We build ready-to-fly foam aircraft and small hobby robots for a large toy manufacturer, which reopens our prices every year.
We need a micro digital RC servo of our own to move control surfaces and light joints.

1. We take 500,000 a year. The complete servo, with lead and plug, may cost us at most US$1.70.
2. It belongs to the 3.7 g class, and 3.7 g is the mass we plan with.
3. On 4.8 V it gives 0.069 N m stalled and 460 degrees a second. In work it moves 0.23 kg at 10 mm from the axis.
4. It follows pulses sent every 20 ms: 1 to 2 ms turns it through 90 degrees, 0.5 to 2.5 ms through 180.
5. It drops into our present panel cut-out, 20.4 by 9.2 mm, and is held by two 1.7 mm screws, 24 mm apart on the cut-out's centre line. We have 15 mm of depth below the panel's upper face and 11 mm above it, output shaft included.
6. It takes our present horns: 20 teeth, 3.9 mm, with a 1.7 mm tapping screw. Fitters push them on by thumb, with up to 30 N.
7. It plugs onto three 0.64 mm square pins at 2.54 mm pitch, supply in the middle, at least 130 mm away. A tug on the lead must not reach its electrical joints.
8. A jammed control surface must not burn it out.
9. It works outdoors in humid summer air. Rain and dust are excluded.
10. The housing is see-through blue, as on the rest of the range, with a flat white field of at least 13 by 9 mm on a broad side for type and batch marks.
11. Our repair desk opens returned units and closes them again with hand tools.

---

**What the horn asks of a 6 mm motor**

The working load is 0.23 kg × 9.81 × 10 mm = 0.023 N m, a third of stall. The cut-out allows a case 20.0 by 9.0 mm. Walls of 0.8 leave 7.4 inside, and ribs must grip the can there, so the motor is a coreless one, 6 mm in diameter and 10 long.

With 12 ohm in the motor and 0.5 in bridge and lead, it draws 4.8 / 12.5 = 0.38 A stalled. I estimate 0.95 mN m per ampere; less 0.02 A of idling, that gives 0.35 mN m. At 90 percent for each of five meshes and for the output's bearings, 0.069 N m needs about 375:1. I choose 395:1, which gives 0.073 N m, 695 degrees a second unloaded and about 475 at the working load.

**Five stages in a 20 mm case**

The motor could lie flat, but its first mesh would then be a face gear, sensitive to end position as well as to centre distance. It stands upright, and all the gears are spur gears.

The usual layout alternates gears between the output axis and one pin. Four stages with my wheels, without the first, give 115:1 and only 0.023 N m. Recovering that in the last two stages would take wheels of about 35 teeth at module 0.3. Their pitch radius of 5.25 mm exceeds half the case's width.

So a short second pin carries a fifth stage. It also moves the motor to the far end, which leaves room beside it for a 9.8 by 7.25 mm board. The stages are 9:31, 9:45, 9:33, 8:20 and 8:20. The first gear stands pinion down and shares a layer with the third gear's wheel.

**One deck for every axis**

A case split lengthwise would halve the output's bearings, and the centre distances would depend on how the halves match. I split it across instead, into bottom cover, middle case and top cover. The middle case's 1.0 mm deck holds the motor's nose, both pins and the output's lower bearing.

All three are clear ABS, tinted blue. Ordinary nylon would be tougher at the ears, but is not clear. The side walls are 0.8 mm thick, floor and roofs 1.05. Side walls of 1.05 would add about 0.1 g, and their inner faces, 3.45 mm from the middle plane, would foul the second and third gears' wheels, which reach 3.50 and 3.52. Only the top cover's two posts beside the output have a shallow scoop, for the third gear.

**Teeth for a stall and a damp summer**

Brass gears would bear more. But the four compound gears' wheels fill about 0.1 cm³, which in brass adds 0.7 g, and cutting them works against the price. I mould them in nylon.

At the output mesh, stall puts 0.069 N m / 3.0 mm = 23 N on the teeth. There the module is 0.3 and the face 2.4 mm. The third, fourth and output gears are PA6-GF30, with an estimated 90 MPa at the roots against 110 when moist. The motor pinion and the first two gears are plain PA6, with an estimated 45 MPa against a moist yield of 45 to 50. These strengths hold at room temperature and fall in summer heat, so both figures need testing warm as well as moist.

Centre distances are 0.03 over nominal, so that some backlash remains when the nylon swells.

**Output bearings, sensor and stops**

Ball bearings would cost too much. The output's 4.0 mm journal runs in a 4.08 bore in the tower; 0.7 percent of swelling takes 0.03 of that play. Below, the gear sits on the potentiometer's hardened 1.0 mm shaft, which runs in the deck and a collar on it. Side load thus ends in the case, not in the sensor's body.

A thumb's push passes through the output gear and third gear into that collar. Even on the third gear's pinion core alone, π(0.98² − 0.70²) = 1.5 mm², 30 N makes 20 MPa.

A magnet and a Hall chip would not wear, but a potentiometer is cheaper. Its track covers 210 degrees. A lug on the output gear meets blocks under the tower's roof at 96 degrees either way, so the case stops the shaft first.

**Board and lead**

The FR4 board carries controller, motor bridge and 3.3 V regulator. It lies between the long walls of the middle case's mouth, where ribs 0.6 mm deep bear on its edges.

The lead is a ribbon of three 30 AWG wires. Over 150 mm out and back they lose about 0.1 ohm × 0.38 A = 0.04 V. A tongue on the middle case presses the 0.65 mm lead onto a sill in the bottom cover and squeezes it by 0.12, which is meant to stop a tug there. The end wall is recessed below, so the lead can turn down while the body passes the cut-out: 10 + 9.5 + 0.65 = 20.15 mm against 20.4.

**Making half a million**

All housing pieces and gears are injection moulded; the volume pays for hardened tools. Housing walls have 0.5 degrees of draft. One mould half forms the bores of all four axes in the deck, so no centre distance crosses a parting line. Teeth, bores and pin seats must hold 0.01 mm, so their inserts are wire-eroded and tuned after the first shots.

The marks go on a die-cut white PET label. Motor, potentiometer, hardened pins of 0.8 and 0.6 mm, two 1 × 16 tapping screws, plug housing and contacts are bought.

**Assembly and repair**

Press the pins into the deck and the pinion onto the motor. Solder motor, potentiometer and lead to the board on the bench; slack in the inner wires lets it hang outside the case. Press in the motor and snap in the potentiometer from below.

Stand the case in a nest whose post backs the potentiometer. Drop in the second, first, third and fourth gears with a trace of silicone grease, then press on the output gear. Lower the top cover: the spline and a 1.6 mm lip guide it before the pins enter their sockets.

Turn the case over, seat the board, lay in the lead and close the bottom cover with the two screws. Test it, then stick on the label. A welded case would save the screws but shut out the repair desk.

**Check against the brief**

1. Cost: not costed. Quotes for the bought parts, moulding and assembly must be summed against US$1.70 before the moulds are ordered. Moulded gears, plain bearings and the potentiometer serve it.
2. Mass: missed. The pieces sum to about 4.0 g with the plug, before the lead's wires and the board's components. The side walls are already down to 0.8 mm, and their filling and stiffness are to be tried before the housing moulds are released. The wires add about 0.4 g, so at least 4.4 g remains with the lead: can you plan with that?
3. Torque and speed: 0.073 N m and 475 degrees a second at working load by calculation. To be tested, since the motor constant is an estimate and the plain nylon has almost no margin at stall. If its teeth yield, their faces must be widened, for which the height leaves 1 mm.
4. Travel: stops and track allow 192 degrees. Pulse response is to be tested. A full stall against a stop puts 24 N on about 0.47 mm², some 51 MPa, which would dent ABS, so the controller is to hold every target within 90 degrees either way, 6 short of the stops; this limit belongs to the firmware still to be written.
5. Fit: met at nominal sizes. The body is 20.0 by 9.1 mm with its label, which leaves under 0.1 mm across the cut-out, so the moulded thickness must be checked on the first shots. The ears have 2.0 mm holes 24 apart. Depth is 13.3 mm of the 15 including the screw heads, and height 10.0 of the 11.
6. Horn: the spline is 3.9 mm with 20 teeth, as asked, and the hole for the 1.7 screw is 1.4. The deck's bending under 30 N is to be tested.
7. Lead: pitch, pin order and length are met, at about 150 mm. The tug is to be tested.
8. Jam: to be tested. Two seconds at 1.8 W warm a 1.17 g can by about 7 K, and the light winding inside it by more; if that proves too hot, the two seconds must be shortened. After two seconds of stall the controller rests the bridge for 10 s, which brings the mean loss down to 1.8 W × 2 / 12 = 0.3 W; that firmware has still to be written.
9. Humid air: the fits allow for swelling; to be tested.
10. Appearance: met, with a white field of 15 by 10.6 mm.
11. Repair: two screws open the case, once the label is slit at the lower seam. Closing it again is to be tested: one screw's thread has only 0.4 mm of wall beside the third gear's scoop, so it must be driven gently.

I also expect about 2.5 degrees of free play at the horn, still to be measured.

design.py (build123d, millimetres) builds the pieces and their assembly, and ends with product, the parts list, where each made piece names the folder of its shop programs. Its other words: bodies: what moves as one, the first standing still; joins: how the copies of a body hold; joints: a tree, each at 0 in the pose drawn; couples: gears, screws, belts and cables; cables: drawn only; order: each copy with the way it comes from, and how far; show: about six seconds of the product at work; yearly: how many are made in a year; spec: the ratings, loads, sizes and flows of such a product; drives: what moves each axis; tools: tool points with their payload.

FILE: design.py
"""Case coordinates: X along the case toward the lead, Y across it (the label is at -Y)
Z from the middle of the base toward the output shaft."""
from collections import namedtuple
from itertools import accumulate
from math import acos, atan2, cos, degrees, hypot, pi, prod, radians, sin, sqrt, tan

from build123d import *


# Case
case_l, case_w = 20.0, 9.0
corner_r, screw_inset = 0.75, 1.3
lower_seam, upper_seam, shoulder_z, tower_z, tip_z = 4.4, 13.0, 17.7, 20.5, 23.0
wall, deck_t = 0.8, 1.0
floor_t = roof_t = 1.05
inside_r = 0.25
draft_angle = 0.5
base_edge_r, top_edge_r, shoulder_r = 0.35, 0.2, 1.0
tower_r, lobe_r, lobe_blend_r, tower_wall = 4.45, 2.8, 0.5, 0.95
ear_w, ear_t, ear_straight, ear_span, ear_root_r = 7.8, 1.0, 23.8, 27.4, 0.4
ear_hole_d, ear_pitch = 2.0, 24.0  # clear of 1.7 mm tapping screws, beside a 20.4 x 9.2 panel cut-out
ejector_x, ejector_y, ejector_d, ejector_depth = 10.9, 2.2, 1.5, 0.05
dimple_x, dimple_d, dimple_depth, gate_pip_d = -1.1, 1.6, 0.3, 0.7
window_w, window_x = 3.2, 8.7
# The lead is laid into a slot that is open to the seam. The screws squeeze it between the cover's sill and the middle case's tongue
sill_x, sill_t, sill_r, tongue_x, tongue_r, tongue_play, lead_squeeze = 9.5, 0.4, 0.2, 8.75, 0.25, 0.05, 0.12
label_l, label_h, label_r, label_t, label_x, label_z = 15.0, 10.6, 1.2, 0.1, 1.3, 7.1
deck_z, shoulder_roof_z, tower_roof_z = upper_seam - deck_t, shoulder_z - roof_t, tower_z - roof_t

# Corners: screws in two of them, locating pegs in the other two. Both lie in flutes; the top cover has posts for the threads
post_x, post_y, post_r = case_l / 2 - screw_inset, case_w / 2 - screw_inset, 1.25
screw_spots = [(-post_x, -post_y), (post_x, post_y)]
peg_spots = [(-post_x, post_y), (post_x, -post_y)]
corner_spots = screw_spots + peg_spots
screw_d, screw_l, head_d, head_h = 1.0, 16.0, 1.9, 0.83
flute_d, screw_clear_d, screw_pilot_d, screw_pilot_depth = 1.15, 1.1, 0.8, 4.0
seat_r, seat_depth = 1.05, 0.5
peg_d, peg_h, peg_post_r = 1.05, 1.0, 0.65
lip_w, lip_taper, lip_play, lip_gap = 0.7, 10, 0.02, (-6.0, 6.6)  # left out between these two X, for gears and hooks
lip_h, guide_h, guide_w = 0.5, 1.6, 1.2  # the high lip at the motor's end and the spline guide the top cover before the pins meet it
edge_break, lead_in, funnel = 0.1, 0.2, 0.3  # chamfers: on thin rims, on small bores, and where there is room
gap, end_play, tip_play = 0.15, 0.1, 0.1  # room between pieces, along the gears' axes, and where a wheel passes a post
# What sets a mesh or the neutral (teeth, bores, pin seats, lips, hook slots) is wire-eroded and tuned after the first shots, to hold 0.01.

# Gear train, motor first
# Roots at stall, with one pair in contact: 45 MPa at most in the plain nylon of the pinion and gears 1 and 2, which yields at 45 to 50 when moist;
# 90 MPa at most in the glass-filled nylon of gears 3, 4 and the output, which bears 110 when moist.
# Contact ratios are 1.26 to 1.36, and over 1.15 with the gears pushed apart on their pins.
# Stock is added to a tooth's thickness: it strengthens the pinions, and leaves some backlash when plain nylon has swollen by 0.7%.
Stage = namedtuple("Stage", "module angle pinion pinion_shift pinion_stock wheel wheel_shift wheel_stock face")
stages = [Stage(0.15, 20, 9, 0.35, 0, 31, -0.35, -0.02, 0.6),
          Stage(0.15, 20, 9, 0.35, 0, 45, -0.35, -0.02, 0.6),
          Stage(0.2, 20, 9, 0.5, 0.04, 33, -0.05, -0.04, 0.8),
          Stage(0.3, 22.5, 8, 0.45, 0.04, 20, -0.15, -0.04, 1.4),
          Stage(0.3, 22.5, 8, 0.35, 0.02, 20, -0.05, -0.02, 2.4)]
pinion_addendum, wheel_addendum = 1.0, 1.15  # in modules: long wheel teeth keep the contact
centre_play, bore_play, root_play = 0.03, 0.02, 0.015
centres = [s.module * ((s.pinion + s.wheel) / 2 + s.pinion_shift + s.wheel_shift) + centre_play for s in stages]
wheel_r = [s.module * (s.wheel / 2 + s.wheel_shift + wheel_addendum) for s in stages]
stage_ratios = [s.wheel / s.pinion for s in stages]
ratio = prod(stage_ratios)  # 395:1
# Four layers of wheels above the deck; gear 1 stands pinion down, its wheel in the layer of gear 3's
layers = list(accumulate((s.face + gap for s in stages[1:-1]), initial=upper_seam + end_play))
wheel_z = [layers[1], *layers]
wheel_top = [z + s.face for z, s in zip(wheel_z, stages)]

# Axes
out_x = case_l / 2 - case_w / 2
short_pin_y = -1.0
out_at = (out_x, 0)
main_pin_at = (out_x - centres[4], 0)
short_pin_at = (main_pin_at[0] - sqrt(centres[1] ** 2 - short_pin_y**2), short_pin_y)
motor_at = (short_pin_at[0] - sqrt(centres[0] ** 2 - short_pin_y**2), 0)
axes = [motor_at, short_pin_at, main_pin_at, out_at, main_pin_at, out_at]
# Steel pins, pressed into the deck and captive under the top cover
main_pin_d, main_pin_l, main_pin_z = 0.8, 8.0, 11.9
short_pin_d, short_pin_l, short_pin_z = 0.6, 3.0, 12.35
pin_grip, pin_play, pin_tip = 0.01, 0.01, 0.15
boss_d, short_boss_d = 1.8, 2.4

# Output shaft
spline_d, spline_root_d, spline_teeth, spline_chamfer = 3.9, 3.55, 20, 0.25  # takes a 20-tooth micro horn
# The output runs in the case at both ends: its journal in the tower, the sensor's steel shaft in the deck and its collar
journal_d, journal_play, thrust_d, collar_d, collar_angle = 4.0, 0.08, 4.5, 4.0, 230  # the play leaves the nylon journal room to swell
horn_hole_d, horn_hole_depth = 1.4, 4.0  # pilot for a 1.7 mm horn screw, 2 d deep with room to spare
crush_r, crush_bite, crush_pitch = 0.15, 0.04, 0.45  # two ribs in the keyed seat take up its play
travel, overtravel, lug_angle, stop_angle, lug_r = 90, 6, 30, 28, 3.3  # the stops act before the sensor's track ends

motor_d, motor_l, motor_cap_l, motor_grip = 6.0, 10.0, 1.2, 0.04
nose_d, nose_h, motor_shaft_d, motor_shaft_l = 2.6, 0.9, 0.6, 2.6
knurl_d, knurl_root_d, knurl_teeth, knurl_l = 0.64, 0.56, 10, 1.0
tag_w, tag_t, tag_h, motor_tag_y = 0.8, 0.2, 0.75, 1.9
pinion_z, pinion_l, pinion_grip = 13.4, 1.2, 0.01
rib_w, grip_l, rib_lead_l, rest_d = 0.9, 4.5, 1.0, 1.4
bulkhead_x, bulkhead_t = motor_at[0] + motor_d / 2 + 0.45, 1.2

pot_w, pot_h = 6.0, 2.6
hook_w, hook_t, hook_barb, hook_h, hook_root = 1.6, 0.35, 0.3, 0.55, 0.4
hook_play, barb_play = 0.02, 0.05
hook_slot = hook_t + hook_barb + gap  # a hook's head leans inward as it passes the deck
pot_shaft_d, pot_flat, pot_flat_z, pot_shaft_top = 1.0, 0.25, 17.3, 18.7
pot_tag_x, pot_tag_pitch = -2.2, 1.2

# Board, controller toward the base
board_l, board_w, board_t, board_r = 9.8, 7.25, 0.8, 0.5
board_x, board_rib_xs, board_rib_reach = 2.45, (0.0, 3.3), 0.6
board_stop_xs = [board_x + side * (board_l / 2 + gap + rib_w / 2) for side in (-1, 1)]
pad_x, pad_pitch, pad_hole_d = 3.9, 1.2, 0.55

# Lead and plug: JR type, three ways at 2.54 for 0.64 square pins
lead_d, wire_d = 0.65, 0.4
tongue_z = floor_t + lead_d - lead_squeeze
loop_r, motor_loop_x, sensor_loop_x = 3 * wire_d, 1.0, 6.2  # the inner wires' slack lets the board hang outside the case
plug_l, plug_w, plug_t, plug_pitch = 14.0, 7.9, 2.6, 2.54
contact_l, contact_w, socket_l, pin_w, plug_nose = 10.5, 1.5, 6.0, 0.64, 0.8
coil_at, coil_r, coil_pitch = (41.5, 4.0), 8.5, 2.1  # the lead's spare length
plug_at = (coil_at[0] - coil_r, 19.0)

UP = (Align.CENTER, Align.CENTER, Align.MIN)
DOWN = (Align.CENTER, Align.CENTER, Align.MAX)


def level(z):
    return Plane.XY.offset(z)


def polar(r, angle):
    return r * cos(angle), r * sin(angle)


def drafted(sketch, height, angle=draft_angle):
    """A sketch drawn up or down by height, narrowing by the draft angle on its way."""
    up = (0, 0, 1 if height > 0 else -1)
    solids = []
    for face in sketch.faces():
        prism = Solid.extrude(face, (0, 0, height))
        sides = [f for f in prism.faces() if abs(f.normal_at().Z) < 0.5]
        solids.append(prism.draft(sides, Plane(face.center(), z_dir=up), angle))
    return solids


def hollow(sketch, depth):
    """The drafted room inside a shell, rounded where its walls meet its floor or roof."""
    room, = drafted(sketch, depth)
    return room.fillet(inside_r, room.faces().sort_by(Axis.Z)[-1 if depth > 0 else 0].edges())


def case_outline(z):
    with BuildSketch(level(z)) as outline:
        RectangleRounded(case_l, case_w, corner_r)
    return outline.sketch


def corner_blocks(z, spots, r):
    """Patches that fill the case's corners from outside to r round each spot."""
    reach = screw_inset + 0.5
    with BuildSketch(level(z)) as patch:
        with Locations(*[(x + (reach if x > 0 else -reach), y + (reach if y > 0 else -reach)) for x, y in spots]):
            RectangleRounded(2 * (reach + r), 2 * (reach + r), r)
    return patch.sketch


def room_outline(z, posts=(), r=post_r, inset=0.0, without=None):
    """The inside of the case, less posts in its corners and a strip between two X."""
    with BuildSketch(level(z)) as room:
        Rectangle(case_l - 2 * (wall + inset), case_w - 2 * (wall + inset))
        if posts:
            add(corner_blocks(0, posts, r + inset), mode=Mode.SUBTRACT)
        if without:
            with Locations((sum(without) / 2, 0)):
                Rectangle(without[1] - without[0], case_w, mode=Mode.SUBTRACT)
    return room.sketch


def flutes(spots, height):
    """Round grooves in the inside corners, from the lower seam on."""
    with BuildSketch(level(lower_seam)) as mouths:
        with Locations(*spots):
            Circle(flute_d / 2)
    return drafted(mouths.sketch, height)


def tower_outline(z, inset=0.0):
    """The round tower over the output gear, blended into the lobe over the main pin."""
    to_tower, to_lobe = tower_r + lobe_blend_r, lobe_r + lobe_blend_r
    along = (centres[4] ** 2 + to_tower**2 - to_lobe**2) / (2 * centres[4])
    blends = [(out_x - along, side * sqrt(to_tower**2 - along**2)) for side in (1, -1)]
    with BuildSketch(level(z)) as tower:
        Polygon(out_at, blends[0], main_pin_at, blends[1], align=None)
        with Locations(*blends):
            Circle(lobe_blend_r + inset, mode=Mode.SUBTRACT)
        with Locations(out_at):
            Circle(tower_r - inset)
        with Locations(main_pin_at):
            Circle(lobe_r - inset)
    return tower.sketch


def board_ribs(z, xs=board_rib_xs):
    """Pairs of ribs on the long walls that bear on the board's edges."""
    with BuildSketch(level(z)) as ribs:
        with Locations(*[(x, side * (case_w / 2 - wall - board_rib_reach / 4)) for x in xs for side in (-1, 1)]):
            Rectangle(rib_w, 1.5 * board_rib_reach)
    return ribs.sketch


def sector(z, at, inner_r, outer_r, start, sweep):
    """A piece of a ring, from the angle start on."""
    with BuildSketch(level(z)) as piece:
        with BuildLine():
            inner = CenterArc(at, inner_r, start, sweep)
            outer = CenterArc(at, outer_r, start, sweep)
            Line(inner @ 0, outer @ 0)
            Line(inner @ 1, outer @ 1)
        make_face()
    return piece.sketch


def gear_outline(module, pressure_angle, teeth, shift, stock, addendum, mate_addendum, full_round=False):
    """Involute spur teeth, one of them on +X; the flanks run radially below the base circle, into round roots.
    The wheels' roots are full round: one arc, tangent to both flanks."""
    alpha = radians(pressure_angle)
    pitch_r = module * teeth / 2
    base_r, tip_r, root_r = pitch_r * cos(alpha), pitch_r + module * (addendum + shift), pitch_r - module * (mate_addendum - shift) - root_play

    def half_angle(r):
        roll = acos(base_r / r)
        return (pi / 2 + 2 * shift * tan(alpha) + stock / module) / teeth + tan(alpha) - alpha - tan(roll) + roll

    fillet_r = root_r + 0.3 * module
    if full_round:
        # The arc's radius is half the gap's width at its centre
        round_r = module
        for _ in range(12):
            round_r = base_r * (pi / teeth - half_angle(root_r + round_r))
        fillet_r = hypot(base_r, sqrt((root_r + round_r) ** 2 - base_r**2) - round_r)
    foot_r = max(base_r, fillet_r)
    flank_radii = (foot_r, 0.6 * foot_r + 0.4 * tip_r, tip_r)

    with BuildSketch() as gear:
        with BuildLine():
            for k in range(teeth):
                middle, step, foot = 2 * pi * k / teeth, 2 * pi / teeth, half_angle(foot_r)
                for side in (-1, 1):
                    ThreePointArc(*[polar(r, middle + side * half_angle(r)) for r in flank_radii])
                    if fillet_r < base_r:
                        Line(polar(fillet_r, middle + side * foot), polar(base_r, middle + side * foot))
                ThreePointArc(*[polar(tip_r, middle + side * half_angle(tip_r)) for side in (-1, 0, 1)])
                ThreePointArc(polar(fillet_r, middle + foot), polar(root_r, middle + step / 2), polar(fillet_r, middle + step - foot))
        make_face()
    return gear.sketch


def pinion_outline(stage):
    return gear_outline(stage.module, stage.angle, stage.pinion, stage.pinion_shift, stage.pinion_stock, pinion_addendum, wheel_addendum)


def wheel_outline(stage):
    return gear_outline(stage.module, stage.angle, stage.wheel, stage.wheel_shift, stage.wheel_stock, wheel_addendum, pinion_addendum, full_round=True)


def keyed_outline(z, d):
    """The sensor shaft's end, with its flat toward +X."""
    with BuildSketch(level(z)) as keyed:
        Circle(d / 2)
        with Locations((d - pot_flat, 0)):
            Rectangle(d, d, mode=Mode.SUBTRACT)
    return keyed.sketch


def lead_strip(start_x, end_x, play=0.0):
    """The lead's slot, or the tongue that fills it, in the lower seam."""
    with BuildSketch(level(lower_seam)) as strip:
        with Locations(((start_x + end_x) / 2, 0)):
            Rectangle(end_x - start_x, window_w - 2 * play)
    return strip.sketch


def lead_slot():
    """Through the bottom cover's end wall, from the seam down to the sill."""
    return drafted(lead_strip(tongue_x - gap, case_l / 2 + wall), floor_t - lower_seam)


def make_bottom_cover():
    with BuildPart() as cover:
        add(drafted(case_outline(lower_seam), -lower_seam))
        fillet(cover.edges().group_by(Axis.Z)[0], base_edge_r)
        add(hollow(room_outline(lower_seam, peg_spots, peg_post_r), floor_t - lower_seam), mode=Mode.SUBTRACT)
        # Pads behind the screw seats
        with BuildSketch(level(floor_t)):
            Rectangle(case_l - 1.5 * wall, case_w - 1.5 * wall)
            add(corner_blocks(0, screw_spots, seat_r + floor_t - edge_break), mode=Mode.INTERSECT)
        extrude(amount=seat_depth)
        # Ribs under the board
        add(drafted(board_ribs(lower_seam), floor_t - lower_seam, -draft_angle))
        # A stud under the middle of the motor's end cap, inside its tags however the can is turned
        with Locations((*motor_at, floor_t)):
            Cylinder(rest_d / 2, deck_z - motor_l - gap - floor_t, align=UP)
        # Screw seats, open to the corners
        extrude(corner_blocks(0, screw_spots, seat_r), amount=seat_depth, mode=Mode.SUBTRACT)
        add(flutes(screw_spots, -lower_seam), mode=Mode.SUBTRACT)
        # Locating pegs
        with Locations(*[(x, y, lower_seam) for x, y in peg_spots]):
            Cylinder(peg_d / 2, peg_h, align=UP)
        chamfer(cover.edges().group_by(Axis.Z)[-1], funnel)
        # Lead window in the edge between base and end wall, under a rounded sill
        with BuildSketch(Plane.XZ) as window:
            Polygon((window_x, 0), (case_l / 2, 0), (case_l / 2, floor_t + gap), (window_x, floor_t + gap), (window_x, floor_t), (sill_x, floor_t), (sill_x, floor_t - sill_t), align=None)
            fillet(window.vertices().sort_by_distance((sill_x, floor_t, 0))[0], sill_r)
        extrude(amount=window_w / 2 - tongue_play, both=True, mode=Mode.SUBTRACT)
        add(lead_slot(), mode=Mode.SUBTRACT)
        # Gate dimple with the pip that the gate leaves
        with Locations((dimple_x, 0)):
            Cone(dimple_d / 2, dimple_d / 2 - dimple_depth / 2, dimple_depth, align=UP, mode=Mode.SUBTRACT)
            Cylinder(gate_pip_d / 2, dimple_depth, align=UP)
    return cover.part


def make_middle_case():
    with BuildPart() as case:
        add(drafted(case_outline(lower_seam), upper_seam - lower_seam))
        add(hollow(room_outline(lower_seam), deck_z - lower_seam), mode=Mode.SUBTRACT)
        # The tongue closes the lead's slot and bears on the lead with rounded edges; a rib carries it on to the deck
        add(drafted(lead_strip(tongue_x, case_l / 2, tongue_play), tongue_z - lower_seam))
        fillet(case.edges().group_by(Axis.Z)[0].filter_by(Axis.Y), tongue_r)
        add(drafted(lead_strip(tongue_x, case_l / 2 - wall / 2, tongue_play), deck_z - lower_seam, -draft_angle))
        # A bulkhead and three ribs grip the motor's can, with a lead-in
        with BuildSketch(level(deck_z), mode=Mode.PRIVATE) as cradle:
            with Locations(motor_at):
                Rectangle(rib_w, case_w - 1.5 * wall)
                Rectangle(case_l / 2 - 0.75 * wall + motor_at[0], rib_w, align=(Align.MAX, Align.CENTER))
                Circle(motor_d / 2 - lead_in, mode=Mode.SUBTRACT)
            with Locations((bulkhead_x, 0)):
                Rectangle(bulkhead_t, case_w - 1.5 * wall)
        add(drafted(cradle.sketch, -grip_l - rib_lead_l))
        with Locations((*motor_at, deck_z)):
            Cylinder((motor_d - motor_grip) / 2, grip_l, align=DOWN, mode=Mode.SUBTRACT)
        with Locations((*motor_at, deck_z - grip_l)):
            Cone(motor_d / 2 + edge_break / 2, (motor_d - motor_grip) / 2, rib_lead_l, align=DOWN, mode=Mode.SUBTRACT)
        # The board lies between the long walls, with ribs over it and a pair against each end
        add(drafted(board_ribs(lower_seam, board_stop_xs), deck_z - lower_seam, -draft_angle))
        add(drafted(board_ribs(lower_seam + board_t + gap), deck_z - lower_seam - board_t - gap, -draft_angle))
        # Slots for the potentiometer's hooks, which also keep it from turning
        with Locations((*out_at, deck_z)), GridLocations(0, pot_w - hook_slot, 1, 2):
            Box(hook_w + hook_play, hook_slot + hook_play, deck_t, align=UP, mode=Mode.SUBTRACT)
        # Lips that locate the top cover
        for height, width, strip in ((guide_h, guide_w, (lip_gap[0], case_l)), (lip_h, lip_w, (-case_l, lip_gap[1]))):
            add(drafted(room_outline(upper_seam, inset=lip_play, without=strip), height, lip_taper))
            extrude(room_outline(upper_seam, corner_spots, inset=lip_play + width, without=strip), amount=height, mode=Mode.SUBTRACT)
        add(drafted(corner_blocks(upper_seam, corner_spots, post_r + lip_play), guide_h, -lip_taper), mode=Mode.SUBTRACT)
        # Gear 3 stands on a collar, open toward gear 2: a push on the spline ends in the deck, not in the potentiometer
        extrude(sector(upper_seam, out_at, pot_shaft_d / 4, collar_d / 2, -collar_angle / 2, collar_angle), amount=wheel_z[2] - upper_seam, dir=(0, 0, 1))
        # The output's lower bearing, through deck and collar
        with Locations((*out_at, deck_z)):
            Cylinder((pot_shaft_d + bore_play) / 2, wheel_z[2] - deck_z, align=UP, mode=Mode.SUBTRACT)
            Cone(pot_shaft_d / 2 + funnel, pot_shaft_d / 2, funnel, align=UP, mode=Mode.SUBTRACT)
        # Press seats for the pins; gear 2 stands on the main pin's boss
        with Locations((*main_pin_at, wheel_z[1])):
            Cylinder(boss_d / 2, wheel_z[1] - main_pin_z + 0.5, align=DOWN)
        for spot, d, top, pin_z, mouth in ((main_pin_at, main_pin_d, wheel_z[1], main_pin_z, lead_in), (short_pin_at, short_pin_d, upper_seam, short_pin_z, edge_break)):
            with Locations((*spot, top)):
                Cylinder((d - pin_grip) / 2, top - pin_z, align=DOWN, mode=Mode.SUBTRACT)
                Cone((d - pin_grip) / 2, (d - pin_grip) / 2 + mouth, mouth, align=DOWN, mode=Mode.SUBTRACT)
        # The motor's nose centres in the deck
        with Locations((*motor_at, deck_z)):
            Cylinder((nose_d + pin_play) / 2, deck_t, align=UP, mode=Mode.SUBTRACT)
            Cone(nose_d / 2 + funnel, nose_d / 2, funnel, align=UP, mode=Mode.SUBTRACT)
        # Flutes for the screws and the pegs; the screws go on through the deck
        add(flutes(corner_spots, deck_z - lower_seam), mode=Mode.SUBTRACT)
        with Locations(*[(x, y, deck_z) for x, y in screw_spots]):
            Cylinder(screw_clear_d / 2, deck_t, align=UP, mode=Mode.SUBTRACT)
    return case.part


def make_top_cover():
    with BuildPart() as cover:
        add(drafted(case_outline(upper_seam), shoulder_z - upper_seam))
        fillet(cover.edges().group_by(Axis.Z)[-1], top_edge_r)
        # The shoulder is rounded off at the motor's end
        with BuildSketch(Plane.XZ):
            with Locations((-case_l / 2, shoulder_z)):
                Rectangle(2 * shoulder_r, 2 * shoulder_r)
                with Locations((shoulder_r, -shoulder_r)):
                    Circle(shoulder_r, mode=Mode.SUBTRACT)
        extrude(amount=case_w, both=True, mode=Mode.SUBTRACT)
        add(drafted(tower_outline(shoulder_roof_z), tower_z - shoulder_roof_z))
        fillet(cover.edges().group_by(Axis.Z)[-1], top_edge_r)
        # Mounting ears
        with BuildSketch(level(upper_seam), mode=Mode.PRIVATE) as ears:
            with BuildLine():
                for side in (-1, 1):
                    ThreePointArc((side * ear_straight / 2, -ear_w / 2), (side * ear_span / 2, 0), (side * ear_straight / 2, ear_w / 2))
                    Line((-ear_straight / 2, side * ear_w / 2), (ear_straight / 2, side * ear_w / 2))
            make_face()
            with GridLocations(ear_pitch, 0, 2, 1):
                Circle(ear_hole_d / 2, mode=Mode.SUBTRACT)
        add(drafted(ears.sketch, ear_t))
        # Coves at the ears' roots
        with BuildSketch(Plane.XZ):
            with Locations((case_l / 2 - (ear_t + ear_root_r) * tan(radians(draft_angle)), upper_seam + ear_t)):
                Rectangle(2 * ear_root_r, 2 * ear_root_r)
                with Locations((ear_root_r, ear_root_r)):
                    Circle(ear_root_r, mode=Mode.SUBTRACT)
            mirror(about=Plane.YZ)
        extrude(amount=case_w / 2 - corner_r, both=True)
        # Ejector marks under the ears
        with Locations((0, 0, upper_seam)), GridLocations(2 * ejector_x, 2 * ejector_y, 2, 2):
            Cylinder(ejector_d / 2, ejector_depth, align=UP, mode=Mode.SUBTRACT)
        # Gear room
        add(hollow(room_outline(upper_seam, corner_spots), shoulder_roof_z - upper_seam), mode=Mode.SUBTRACT)
        # The tower's room runs down to the seam, and scoops the posts where the wheels pass
        add(hollow(tower_outline(upper_seam, tower_wall), tower_roof_z - upper_seam), mode=Mode.SUBTRACT)
        # A shallow scoop in the posts for the wheel of gear 3; the walls clear the others
        with Locations((*out_at, upper_seam)):
            Cylinder(wheel_r[2] + tip_play, wheel_top[2] + gap - upper_seam, align=UP, mode=Mode.SUBTRACT)
        # Output bearing
        with Locations((*out_at, tower_roof_z)):
            Cylinder((journal_d + journal_play) / 2, roof_t, align=UP, mode=Mode.SUBTRACT)
            Cone((journal_d + journal_play) / 2 + edge_break, (journal_d + journal_play) / 2, edge_break, align=UP, mode=Mode.SUBTRACT)
        # Stops for the output gear's lug
        for start in (travel + overtravel + lug_angle / 2, -travel - overtravel - lug_angle / 2 - stop_angle):
            extrude(sector(tower_roof_z, out_at, thrust_d / 2 + end_play, tower_r - wall / 2, start, stop_angle), amount=wheel_top[4] + end_play - tower_roof_z, dir=(0, 0, 1))
        # Sockets for the pins' upper ends; they also keep gears 1 and 4 down
        for spot, d, outer_d, mouth, roof, pin_top in ((main_pin_at, main_pin_d, boss_d, wheel_top[4] + end_play, tower_roof_z, main_pin_z + main_pin_l),
                                                       (short_pin_at, short_pin_d, short_boss_d, wheel_top[0] + end_play, shoulder_roof_z, short_pin_z + short_pin_l)):
            with Locations((*spot, mouth)):
                Cylinder(outer_d / 2, roof - mouth, align=UP)
                Cylinder((d + pin_play) / 2, pin_top + end_play - mouth, align=UP, mode=Mode.SUBTRACT)
                Cone(d / 2 + lead_in, d / 2, lead_in, align=UP, mode=Mode.SUBTRACT)
        # The short pin's socket is cut back for the fourth gear's wheel
        with Locations((*main_pin_at, upper_seam)):
            Cylinder(wheel_r[3] + tip_play, shoulder_roof_z - upper_seam, align=UP, mode=Mode.SUBTRACT)
        # Pilot holes for the case screws; the free posts are cored alike, against sink
        with Locations(*[(x, y, upper_seam) for x, y in corner_spots]):
            Cylinder(screw_pilot_d / 2, screw_pilot_depth, align=UP, mode=Mode.SUBTRACT)
            Cone(screw_clear_d / 2, screw_pilot_d / 2, lead_in, align=UP, mode=Mode.SUBTRACT)
    return cover.part


def compound_gear(n, shaft_d, height, pinion_first=False):
    """Gear n: the wheel of stage n on z = 0, and the pinion of the next stage above it. The end that goes on first has the lead-in"""
    driven, driving = stages[n - 1], stages[n]
    with BuildPart() as gear:
        extrude(wheel_outline(driven), amount=driven.face, dir=(0, 0, 1))
        extrude(pinion_outline(driving), amount=height, dir=(0, 0, 1))
        Cylinder((shaft_d + bore_play) / 2, height, align=UP, mode=Mode.SUBTRACT)
        if pinion_first:
            with Locations((0, 0, height)):
                Cone(shaft_d / 2, shaft_d / 2 + edge_break, edge_break, align=DOWN, mode=Mode.SUBTRACT)
        else:
            Cone(shaft_d / 2 + lead_in, shaft_d / 2, lead_in, align=UP, mode=Mode.SUBTRACT)
    return gear.part


def make_gear_1():
    return compound_gear(1, short_pin_d, wheel_top[0] - upper_seam, pinion_first=True)


def make_gear_2():
    return compound_gear(2, main_pin_d, wheel_z[3] - wheel_z[1])


def make_gear_3():
    return compound_gear(3, pot_shaft_d, wheel_z[4] - wheel_z[2])


def make_gear_4():
    return compound_gear(4, main_pin_d, wheel_top[4] - wheel_z[3])


def make_motor_pinion():
    """Its upper end, with the lead-in, goes on first"""
    with BuildPart() as pinion:
        extrude(pinion_outline(stages[0]), amount=pinion_l, dir=(0, 0, 1))
        Cylinder((motor_shaft_d - pinion_grip) / 2, pinion_l, align=UP, mode=Mode.SUBTRACT)
        with Locations((0, 0, pinion_l)):
            Cone((motor_shaft_d - edge_break) / 2, (motor_shaft_d + edge_break) / 2, edge_break, align=DOWN, mode=Mode.SUBTRACT)
    return pinion.part


def make_output_gear():
    foot, face, key_z = wheel_z[4], stages[4].face, pot_flat_z + gap - wheel_z[4]
    thrust_top, journal_top, top = tower_roof_z - end_play - foot, tower_z - foot, tip_z - foot
    with BuildPart() as gear:
        with BuildSketch(level(journal_top)):
            Polygon(*[polar((spline_d if k % 4 < 2 else spline_root_d) / 2, 2 * pi * (k // 4 + (-0.1, 0.1, 0.4, 0.6)[k % 4]) / spline_teeth) for k in range(4 * spline_teeth)], align=None)
        extrude(amount=top - journal_top)
        # Lead-in for the horn
        with BuildSketch(Plane.XZ):
            Polygon((spline_d / 2 - spline_chamfer, top), (spline_d / 2 + spline_chamfer, top - 2 * spline_chamfer), (spline_d / 2 + spline_chamfer, top), align=None)
        revolve(axis=Axis.Z, mode=Mode.SUBTRACT)
        extrude(wheel_outline(stages[4]), amount=face, dir=(0, 0, 1))
        Cylinder(thrust_d / 2, thrust_top, align=UP)
        Cylinder(journal_d / 2, journal_top, align=UP)
        # Stop lug, its outer edge broken to clear the cove under the tower's roof
        extrude(sector(face, (0, 0), journal_d / 2 + edge_break, lug_r, -lug_angle / 2, lug_angle), amount=thrust_top - face, dir=(0, 0, 1))
        chamfer(gear.edges().sort_by_distance((lug_r, 0, thrust_top))[0], edge_break)
        with Locations((0, 0, top)):
            Cylinder(horn_hole_d / 2, horn_hole_depth, align=DOWN, mode=Mode.SUBTRACT)
            Cone(horn_hole_d / 2, horn_hole_d / 2 + lead_in, lead_in, align=DOWN, mode=Mode.SUBTRACT)
        # Seat for the sensor shaft: round where the shaft bends most, keyed above
        Cylinder((pot_shaft_d + pin_play) / 2, key_z, align=UP, mode=Mode.SUBTRACT)
        extrude(keyed_outline(0, pot_shaft_d + pin_play), amount=top - horn_hole_depth, mode=Mode.SUBTRACT)
        with Locations((pot_shaft_d / 2 - pot_flat + crush_r - crush_bite, 0, key_z)), GridLocations(0, crush_pitch, 1, 2):
            Cylinder(crush_r, top - horn_hole_depth - key_z, align=UP)
        Cone(pot_shaft_d / 2 + lead_in, pot_shaft_d / 2, lead_in, align=UP, mode=Mode.SUBTRACT)
    return gear.part


def make_label():
    with BuildPart() as label:
        with BuildSketch():
            RectangleRounded(label_l, label_h, label_r)
        extrude(amount=label_t)
    return label.part


def make_board():
    with BuildPart() as board:
        with BuildSketch():
            RectangleRounded(board_l, board_w, board_r)
            with Locations((-pad_x, 0)), GridLocations(0, pad_pitch, 1, 5):
                Circle(pad_hole_d / 2, mode=Mode.SUBTRACT)
            with Locations((pad_x, 0)), GridLocations(0, pad_pitch, 1, 3):
                Circle(pad_hole_d / 2, mode=Mode.SUBTRACT)
        extrude(amount=board_t)
    return board.part


def make_motor_can():
    """Front face on z = 0, end cap and solder tags below."""
    with BuildPart() as can:
        Cylinder(motor_d / 2, motor_l - motor_cap_l, align=DOWN)
        chamfer(can.edges().group_by(Axis.Z)[-1], 0.2)
        Cylinder(motor_d / 2 - 0.15, motor_l, align=DOWN)
        Cylinder(nose_d / 2, nose_h, align=UP)
        with Locations((0, 0, -motor_l)), GridLocations(0, 2 * motor_tag_y, 1, 2):
            Box(tag_t, tag_w, tag_h, align=DOWN)
        with Locations((0, 0, nose_h)):
            Cylinder(motor_shaft_d / 2 + 0.01, motor_l - motor_cap_l, align=DOWN, mode=Mode.SUBTRACT)
    return can.part


def make_motor_rotor():
    """Its shaft ends in a straight knurl, which bites into the pinion."""
    knurl_z = motor_shaft_l - edge_break - knurl_l
    with BuildPart() as rotor:
        with Locations((0, 0, knurl_z)):
            Cylinder(motor_shaft_d / 2, knurl_z + motor_l - motor_cap_l - nose_h, align=DOWN)
        with BuildSketch(level(knurl_z)):
            Polygon(*[polar((knurl_root_d if k % 2 else knurl_d) / 2, pi * k / knurl_teeth) for k in range(2 * knurl_teeth)], align=None)
        extrude(amount=knurl_l)
        with Locations((0, 0, motor_shaft_l)):
            Cone(knurl_root_d / 2 - edge_break / 4, knurl_root_d / 2 - edge_break, edge_break, align=DOWN)
    return rotor.part


def make_pot_body():
    """Seating face on z = 0, two snap hooks above, three solder tags below. Its shaft centres it, and it carries no gear load."""
    flat, barb_z = pot_w / 2, deck_t + barb_play
    hook_top = barb_z + hook_h
    with BuildPart() as body:
        with BuildSketch():
            RegularPolygon(pot_w / 2, 8, major_radius=False, rotation=22.5)
        extrude(amount=-pot_h)
        chamfer(body.edges().group_by(Axis.Z)[-1], 0.3)
        with GridLocations(0, pot_w - hook_t - hook_barb, 1, 2):
            Box(pot_w, hook_t + hook_barb, pot_h - hook_root, align=DOWN, mode=Mode.SUBTRACT)
        with BuildSketch(Plane.YZ):
            Polygon((flat - hook_t, -pot_h), (flat, -pot_h), (flat, barb_z), (flat + hook_barb, barb_z), (flat + hook_barb, barb_z + edge_break),
                    (flat - edge_break, hook_top), (flat - hook_t, hook_top), align=None)
            mirror(about=Plane.YZ)
        extrude(amount=hook_w / 2, both=True)
        with Locations((pot_tag_x, 0, -pot_h)), GridLocations(0, pot_tag_pitch, 1, 3):
            Box(tag_t, tag_w, tag_h, align=DOWN)
        with Locations((0, 0, -pot_h / 2)):
            Cylinder(pot_shaft_d / 2 + 0.01, pot_h, align=UP, mode=Mode.SUBTRACT)
    return body.part


def make_pot_shaft():
    """Gear 3 runs on it; the flat at its end keys the output gear."""
    with BuildPart() as shaft:
        with Locations((0, 0, -pot_h / 2)):
            Cylinder(pot_shaft_d / 2, pot_flat_z - deck_z + pot_h / 2, align=UP)
        extrude(keyed_outline(0, pot_shaft_d), amount=pot_shaft_top - deck_z)
        chamfer(shaft.edges().group_by(Axis.Z)[-1], edge_break)
    return shaft.part


def dowel(d, length):
    """Its upper end has the longer taper, for the gears and the top cover."""
    with BuildPart() as pin:
        Cylinder(d / 2, length, align=UP)
        chamfer(pin.edges().group_by(Axis.Z)[0], d / 10)
        chamfer(pin.edges().group_by(Axis.Z)[-1], pin_tip)
    return pin.part


def make_main_pin():
    return dowel(main_pin_d, main_pin_l)


def make_short_pin():
    return dowel(short_pin_d, short_pin_l)


def make_case_screw():
    with BuildPart() as screw:
        with BuildSketch(Plane.XZ):
            with BuildLine():
                Polyline((0, head_h), (0, -screw_l), (0.1, -screw_l), (screw_d / 2, 0.8 - screw_l), (screw_d / 2, 0), (head_d / 2, 0), (head_d / 2, head_h / 2))
                ThreePointArc((head_d / 2, head_h / 2), (0.3 * head_d, 0.9 * head_h), (0.15 * head_d, head_h))
                Line((0.15 * head_d, head_h), (0, head_h))
            make_face()
        revolve(axis=Axis.Z)
        # Cross recess
        for plane in (Plane.XZ, Plane.YZ):
            with BuildSketch(plane):
                Polygon((-0.65, head_h), (-0.15, 0.2), (0.15, 0.2), (0.65, head_h), align=None)
            extrude(amount=0.14, both=True, mode=Mode.SUBTRACT)
    return screw.part


def make_plug_housing():
    """Wires enter at y = 0, the receiver's pins at the far end"""
    with BuildPart() as housing:
        Box(plug_w, plug_l, plug_t, align=(Align.CENTER, Align.MIN, Align.CENTER))
        # Two bevelled edges key the plug
        chamfer(housing.edges().filter_by(Axis.Y).group_by(Axis.Z)[0], 0.5)
        with GridLocations(plug_pitch, 0, 3, 1):
            Box(contact_w, plug_l - plug_nose, contact_w, align=(Align.CENTER, Align.MIN, Align.CENTER), mode=Mode.SUBTRACT)
            Box(pin_w + 0.25, plug_l, pin_w + 0.25, align=(Align.CENTER, Align.MIN, Align.CENTER), mode=Mode.SUBTRACT)
            # Windows for the contacts' barbs
            with Locations((0, plug_l - plug_nose - socket_l, 0)):
                Box(contact_w, socket_l / 2, plug_t, align=(Align.CENTER, Align.MIN, Align.MIN), mode=Mode.SUBTRACT)
    return housing.part


def make_plug_contact():
    """Crimp barrel from y = 0, then the socket with its barb"""
    with BuildPart() as contact:
        with BuildSketch(Plane.XZ):
            Circle(contact_w / 2 - 0.15)
            Circle(lead_d / 2, mode=Mode.SUBTRACT)
        extrude(amount=socket_l - contact_l)
        with BuildSketch(Plane.XZ.offset(-contact_l)):
            Rectangle(contact_w, contact_w)
            Rectangle(pin_w, pin_w, mode=Mode.SUBTRACT)
        extrude(amount=socket_l)
        with BuildSketch(Plane.YZ):
            Polygon((contact_l - socket_l, contact_w / 2), (contact_l - 0.7 * socket_l, contact_w / 2), (contact_l - socket_l, contact_w / 2 + 0.35), align=None)
        extrude(amount=0.4, both=True)
    return contact.part


def meshed_angles():
    """How far each shaft is turned, motor first, so that all teeth mesh with the output at neutral."""
    angles = [0.0]
    for k in reversed(range(len(stages))):
        (x0, y0), (x1, y1) = axes[k], axes[k + 1]
        line = degrees(atan2(y1 - y0, x1 - x0))
        angles.insert(0, line + 180 / stages[k].pinion - (angles[0] - line - 180) * stage_ratios[k])
    return angles


lying = Location((0, 0, case_w / 2), (-90, 0, 0))
turned = meshed_angles()
label_y = -case_w / 2 + (label_z - lower_seam) * tan(radians(draft_angle))
contact_y = plug_at[1] + plug_l - plug_nose - contact_l


def on_axis(k, z):
    return lying * Location((*axes[k], z), (0, 0, turned[k]))


if __name__ == "__main__":
    case_screw, plug_contact = make_case_screw(), make_plug_contact()
    assembly = Compound(children=[
        lying * make_middle_case(),  # Middle case-1
        lying * make_top_cover(),  # Top cover-1
        lying * make_bottom_cover(),  # Bottom cover-1
        *[lying * Location((x, y, seat_depth), (180, 0, 25)) * case_screw for x, y in screw_spots],  # Case screw
        lying * Location((label_x, label_y, label_z), (90 - draft_angle, 0, 0)) * make_label(),  # Label-1
        lying * Location((*motor_at, deck_z)) * make_motor_can(),  # Motor can-1
        on_axis(0, deck_z) * make_motor_rotor(),  # Motor rotor-1
        on_axis(0, pinion_z + pinion_l) * Rot(180, 0, 0) * make_motor_pinion(),  # Motor pinion-1
        lying * Location((*short_pin_at, short_pin_z)) * make_short_pin(),  # Short pin-1
        lying * Location((*main_pin_at, main_pin_z)) * make_main_pin(),  # Main pin-1
        on_axis(1, wheel_top[0]) * Rot(180, 0, 0) * make_gear_1(),  # First gear-1
        on_axis(2, wheel_z[1]) * make_gear_2(),  # Second gear-1
        on_axis(3, wheel_z[2]) * make_gear_3(),  # Third gear-1
        on_axis(4, wheel_z[3]) * make_gear_4(),  # Fourth gear-1
        on_axis(5, wheel_z[4]) * make_output_gear(),  # Output gear-1
        lying * Location((*out_at, deck_z)) * make_pot_body(),  # Potentiometer body-1
        on_axis(5, deck_z) * make_pot_shaft(),  # Potentiometer shaft-1
        lying * Location((board_x, 0, lower_seam + board_t), (180, 0, 0)) * make_board(),  # Control board-1
        Location((*plug_at, plug_t / 2)) * make_plug_housing(),  # Plug housing-1
        *[Location((plug_at[0] + k * plug_pitch, contact_y, plug_t / 2)) * plug_contact for k in (-1, 0, 1)],  # Plug contact
    ])


def point(x, y, z):
    return [x, z, case_w / 2 - y]


def way(x, y, z):
    return [x, z, -y]


def lead_path(k):
    """Wire k of the ribbon (-1 ground, 0 supply, 1 signal): board, a bend, the clamp, a hank of two turns, plug."""
    y, clamp_z = k * lead_d, (floor_t + tongue_z) / 2
    path = [(point(board_x + pad_x, k * pad_pitch, lower_seam), way(0, 0, -1)),
            (point(tongue_x, y, clamp_z), way(1, 0, 0)),
            (point(case_l / 2, y, clamp_z), way(1, 0, 0)),
            (point(13.5, y, 0.9), way(1, 0, 0)),
            (point(18, y, 2.2), way(0.9, 0, 0.42)),
            (point(26, y, 6.2), way(0.88, 0, 0.47))]
    for angle in range(120, -541, -60):
        dx, dy = polar(1, radians(angle))
        height = 1.5 * lead_d + coil_pitch * (angle + 540) / 360
        path.append(([coil_at[0] + coil_r * dx, coil_at[1] + coil_r * dy, height - y], [dy, -dx, 0]))
    path.append(([plug_at[0], plug_at[1] - 9, 1.5 * lead_d - y], [0, 1, 0]))
    path += [([plug_at[0] + k * plug_pitch, end, plug_t / 2], [0, 1, 0]) for end in (plug_at[1] - 0.5, contact_y + 1)]
    return [["case", *step] for step in path]


def motor_wire(side):
    """From the tag along the floor, half round a flat loop, and up into the board."""
    tag_z, pad_y = deck_z - motor_l - tag_h / 2 - 0.1, 2 * pad_pitch
    inner_y = 0.75 * wire_d
    path = [(point(motor_at[0] + tag_t / 2, side * motor_tag_y, tag_z), way(1, 0, 0)),
            (point(motor_loop_x - loop_r, side * inner_y, tag_z), way(1, 0, 0)),
            (point(motor_loop_x, side * inner_y, tag_z), way(1, 0, 0)),
            (point(motor_loop_x + loop_r, side * (inner_y + loop_r), tag_z), way(0, side, 0)),
            (point(motor_loop_x, side * (inner_y + 2 * loop_r), tag_z), way(-1, 0, 0)),
            (point(board_x - pad_x, side * pad_y, lower_seam), way(0, 0, 1))]
    return [["case", *step] for step in path]


def sensor_wire(k):
    """From the tag toward the lead's end, round an upright loop, and back over the board."""
    tag_z, y = deck_z - pot_h - tag_h / 2, k * pad_pitch
    path = [(point(out_x + pot_tag_x + tag_t / 2, k * pot_tag_pitch, tag_z), way(1, 0, 0)),
            (point(sensor_loop_x, y, tag_z), way(1, 0, 0)),
            (point(sensor_loop_x + loop_r, y, tag_z - loop_r), way(0, 0, -1)),
            (point(sensor_loop_x, y, tag_z - 2 * loop_r), way(-1, 0, 0)),
            (point(board_x - pad_x + loop_r, y, tag_z - 2 * loop_r), way(-1, 0, 0)),
            (point(board_x - pad_x, y, lower_seam + board_t), way(0, 0, -1))]
    return [["case", *step] for step in path]


def hinge(name, k, **more):
    return {"name": name, "type": "hinge", "on": "case", "moves": name, "at": point(*axes[k], wheel_z[max(k - 1, 0)]), "axis": way(0, 0, 1), **more}


shafts = ["rotor", "first gear", "second gear", "third gear", "fourth gear", "output"]
gears = ["Motor pinion-1", "First gear-1", "Second gear-1", "Third gear-1", "Fourth gear-1", "Output gear-1"]
above, below = way(0, 0, 1), way(0, 0, -1)
case_material = "ABS"  # the clear grade, tinted blue
# Teeth, bores, pins and both output bearings get a trace of silicone grease.
fine_gear_material, loaded_gear_material = "PA6", "PA6-GF30"  # both in their natural, pale colour
case_finish = "#0b3ee0 clear"
motor_name = "coreless DC motor 0610 with knurled 0.6 shaft, 4.8 V, 12 ohm, 0.4 A and 0.36 mN m stalled, 46000 rpm"
pot_name = "servo potentiometer 5 kohm, 210 degrees, hardened steel shaft"
supply_volts, motor_ohms, feed_ohms = 4.8, 12, 0.5  # the feed: the bridge and the lead
torque_constant, idle_amps = 0.00095, 0.02  # N m per A: 0.27 mN m per root watt; an estimate for this size of motor
stage_efficiency, bearing_efficiency = 0.9, 0.9  # each mesh with its pin, and the output's two bearings
stall_amps = supply_volts / (motor_ohms + feed_ohms)
train_torque = torque_constant * (stall_amps - idle_amps) * ratio * stage_efficiency ** len(stages) * bearing_efficiency  # 0.073 N m at the spline
train_speed = degrees((supply_volts - idle_amps * (motor_ohms + feed_ohms)) / torque_constant) / ratio  # 695 degrees a second unloaded
stall_torque, free_speed, horn_r, horn_push = 0.069, 460, 10.0, 30  # the load is rated at a horn's hole; a thumb pushes the horn on

product = {
    "name": "Digital micro servo",
    "yearly": 500000,
    "pieces": {
        "Middle case": {"folder": "middle_case", "material": case_material, "finish": case_finish},
        "Top cover": {"folder": "top_cover", "material": case_material, "finish": case_finish},
        "Bottom cover": {"folder": "bottom_cover", "material": case_material, "finish": case_finish},
        "Label": {"folder": "label", "material": "PET", "finish": "white plastic"},
        "Motor pinion": {"folder": "motor_pinion", "material": fine_gear_material, "finish": "white plastic"},
        "First gear": {"folder": "gear_1", "material": fine_gear_material, "finish": "white plastic"},
        "Second gear": {"folder": "gear_2", "material": fine_gear_material, "finish": "white plastic"},
        "Third gear": {"folder": "gear_3", "material": loaded_gear_material, "finish": "white plastic"},
        "Fourth gear": {"folder": "gear_4", "material": loaded_gear_material, "finish": "white plastic"},
        "Output gear": {"folder": "output_gear", "material": loaded_gear_material, "finish": "white plastic"},
        "Control board": {"folder": "board", "material": "FR4", "finish": "green plastic"},
        "Case screw": {"bought": "TAPPING 1x16", "finish": "nickel"},
        "Main pin": {"bought": "hardened dowel pin DIN 6325 0.8 x 8", "material": "bearing steel 100Cr6", "finish": "steel", "grams": 0.03},
        "Short pin": {"bought": "hardened dowel pin 0.6 x 3", "material": "bearing steel 100Cr6", "finish": "steel", "grams": 0.007},
        "Motor can": {"bought": motor_name, "material": "steel", "finish": "nickel", "grams": 1.17},
        "Motor rotor": {"bought": motor_name, "material": "steel", "finish": "steel", "grams": 0.025},
        "Potentiometer body": {"bought": pot_name, "material": "PBT-GF30", "finish": "black plastic", "grams": 0.22},
        "Potentiometer shaft": {"bought": pot_name, "material": "stainless steel 420", "finish": "steel", "grams": 0.05},
        "Plug housing": {"bought": "JR servo plug housing, 3 ways at 2.54", "material": "PA6", "finish": "black plastic", "grams": 0.2},
        "Plug contact": {"bought": "crimp socket contact 2.54, 3 A", "material": "brass", "finish": "gold", "grams": 0.05},
    },
    "bodies": {
        "case": ["Middle case-1"],
        "output": ["Output gear-1", "Potentiometer shaft-1"],  # keyed by the flat; the gear is shut in between gear 3 and the roof
        **{shafts[k]: [gears[k]] for k in (4, 3, 2, 1)},
        "rotor": ["Motor rotor-1", "Motor pinion-1"],
    },
    "joins": [
        ["Motor can-1", "Middle case-1", "press"],  # on ribs, at any angle; the deck and the bottom cover's stud keep it in place
        *[[pin, "Middle case-1", "press"] for pin in ("Main pin-1", "Short pin-1")],
        ["Potentiometer body-1", "Middle case-1", "snap"],
        ["Motor pinion-1", "Motor rotor-1", "press"],  # on the knurl
        *[["Label-1", shell, "glue"] for shell in ("Middle case-1", "Bottom cover-1")],  # it is slit at the seam to open the case
        *[[f"Plug contact-{n}", "Plug housing-1", "snap"] for n in (1, 2, 3)],
    ],
    "joints": [hinge("output", 5, range=[-travel, travel]), *[hinge(shafts[k], k) for k in (4, 3, 2, 1, 0)]],
    "couples": [{"follows": shafts[k], "drive": shafts[k + 1], "ratio": -stage_ratios[k], "between": [gears[k], gears[k + 1]]} for k in (4, 3, 2, 1, 0)],
    # Intermittent duty: the motor loses 0.2 W in work and 1.8 W stalled. After 2 s of stall (7 K in the can) the controller rests the bridge for 10 s.
    "drives": [{"joint": "output", "by": ["Motor can-1", "Motor rotor-1"], "rated": round(stall_torque / 3, 3), "peak": min(stall_torque, train_torque), "speed": min(free_speed, train_speed), "brake": False}],
    "tools": [{"on": "Output gear-1", "at": point(out_x + horn_r, 0, tip_z), "payload_kg": 0.23}],
    # Motor rail: 4.8 V from the receiver through the plug and the red and brown wires, 0.14 A at the rated load, 0.39 A stalled. Its parts bear 11 V. No fuse.
    # Logic rail: 3.3 V, 5 mA, from the regulator U3, for the controller U1, the bridge's logic and the potentiometer.
    # Signal: orange wire to J1.3, through R1 to U1.
    # Motor: bridge U2 (1.8 A, with its own dead time and cut-outs; a reversal draws 0.75 A), pads J2, two wires of 32 AWG. It has no brake; the bridge shorts it.
    # Potentiometer: across the logic rail on pads J3, wiper to U1's converter, three wires of 32 AWG.
    # No stop button: pulling the plug cuts the drive.
    "cables": [
        *[{"d": lead_d, "finish": f"{colour} plastic", "through": lead_path(k)} for k, colour in ((-1, "brown"), (0, "red"), (1, "orange"))],
        *[{"d": wire_d, "finish": "red plastic", "through": motor_wire(side)} for side in (-1, 1)],
        *[{"d": wire_d, "finish": "red plastic", "through": sensor_wire(k)} for k in (-1, 0, 1)],
    ],
    "order": [
        {"put": ["Middle case-1"]},
        {"put": ["Main pin-1", "Short pin-1"], "from": above, "travel": 10},
        {"group": "motor", "steps": [{"put": ["Motor can-1", "Motor rotor-1"]}, {"put": ["Motor pinion-1"], "from": above, "travel": 4}]},
        {"group": "plug", "steps": [{"put": ["Plug housing-1"]}, {"put": [f"Plug contact-{n}" for n in (1, 2, 3)], "from": [0, -1, 0], "travel": plug_l}]},
        # Motor, potentiometer and lead are soldered to the board on the bench, and go in one after the other on their slack
        {"put": ["@motor"], "from": below, "travel": 14},
        {"put": ["Potentiometer body-1", "Potentiometer shaft-1"], "from": below, "travel": 18},
        # The case stands upright in a nest, the board hanging aside; a post of the nest backs the potentiometer while the output gear is pressed on
        *[{"put": [gears[k]], "from": above, "travel": 10} for k in (2, 1, 3, 4, 5)],
        {"put": ["Top cover-1"], "from": above, "travel": 12},
        # From here the case stands on its ears, mouth up
        {"put": ["Control board-1"], "from": below, "travel": 6},
        {"put": ["@plug"], "from": [0, 1, 0], "travel": 10},
        # The lead is laid across the tongue's end, and the cover's slot passes astride it
        {"put": ["Bottom cover-1"], "from": below, "travel": 8},
        {"put": ["Case screw-1", "Case screw-2"], "from": below, "travel": 18},
        {"put": ["Label-1"], "from": [0, 0, 1], "travel": 5},
    ],
    "show": [{"move": {"output": angle}, "seconds": seconds} for angle, seconds in ((45, 0.8), (-45, 1.2), (travel, 1.4), (-travel, 1.8), (0, 1.0))],
    "spec": {"grams": 3.7, "volts": supply_volts, "mates": [["Top cover-1", f"holes {ear_pitch:g}"]],
             "loads": [{"joint": "output", "newton_metres": stall_torque}, {"on": "Output gear-1", "newtons": horn_push, "way": below, "at": point(*out_at, tip_z)}]},
}
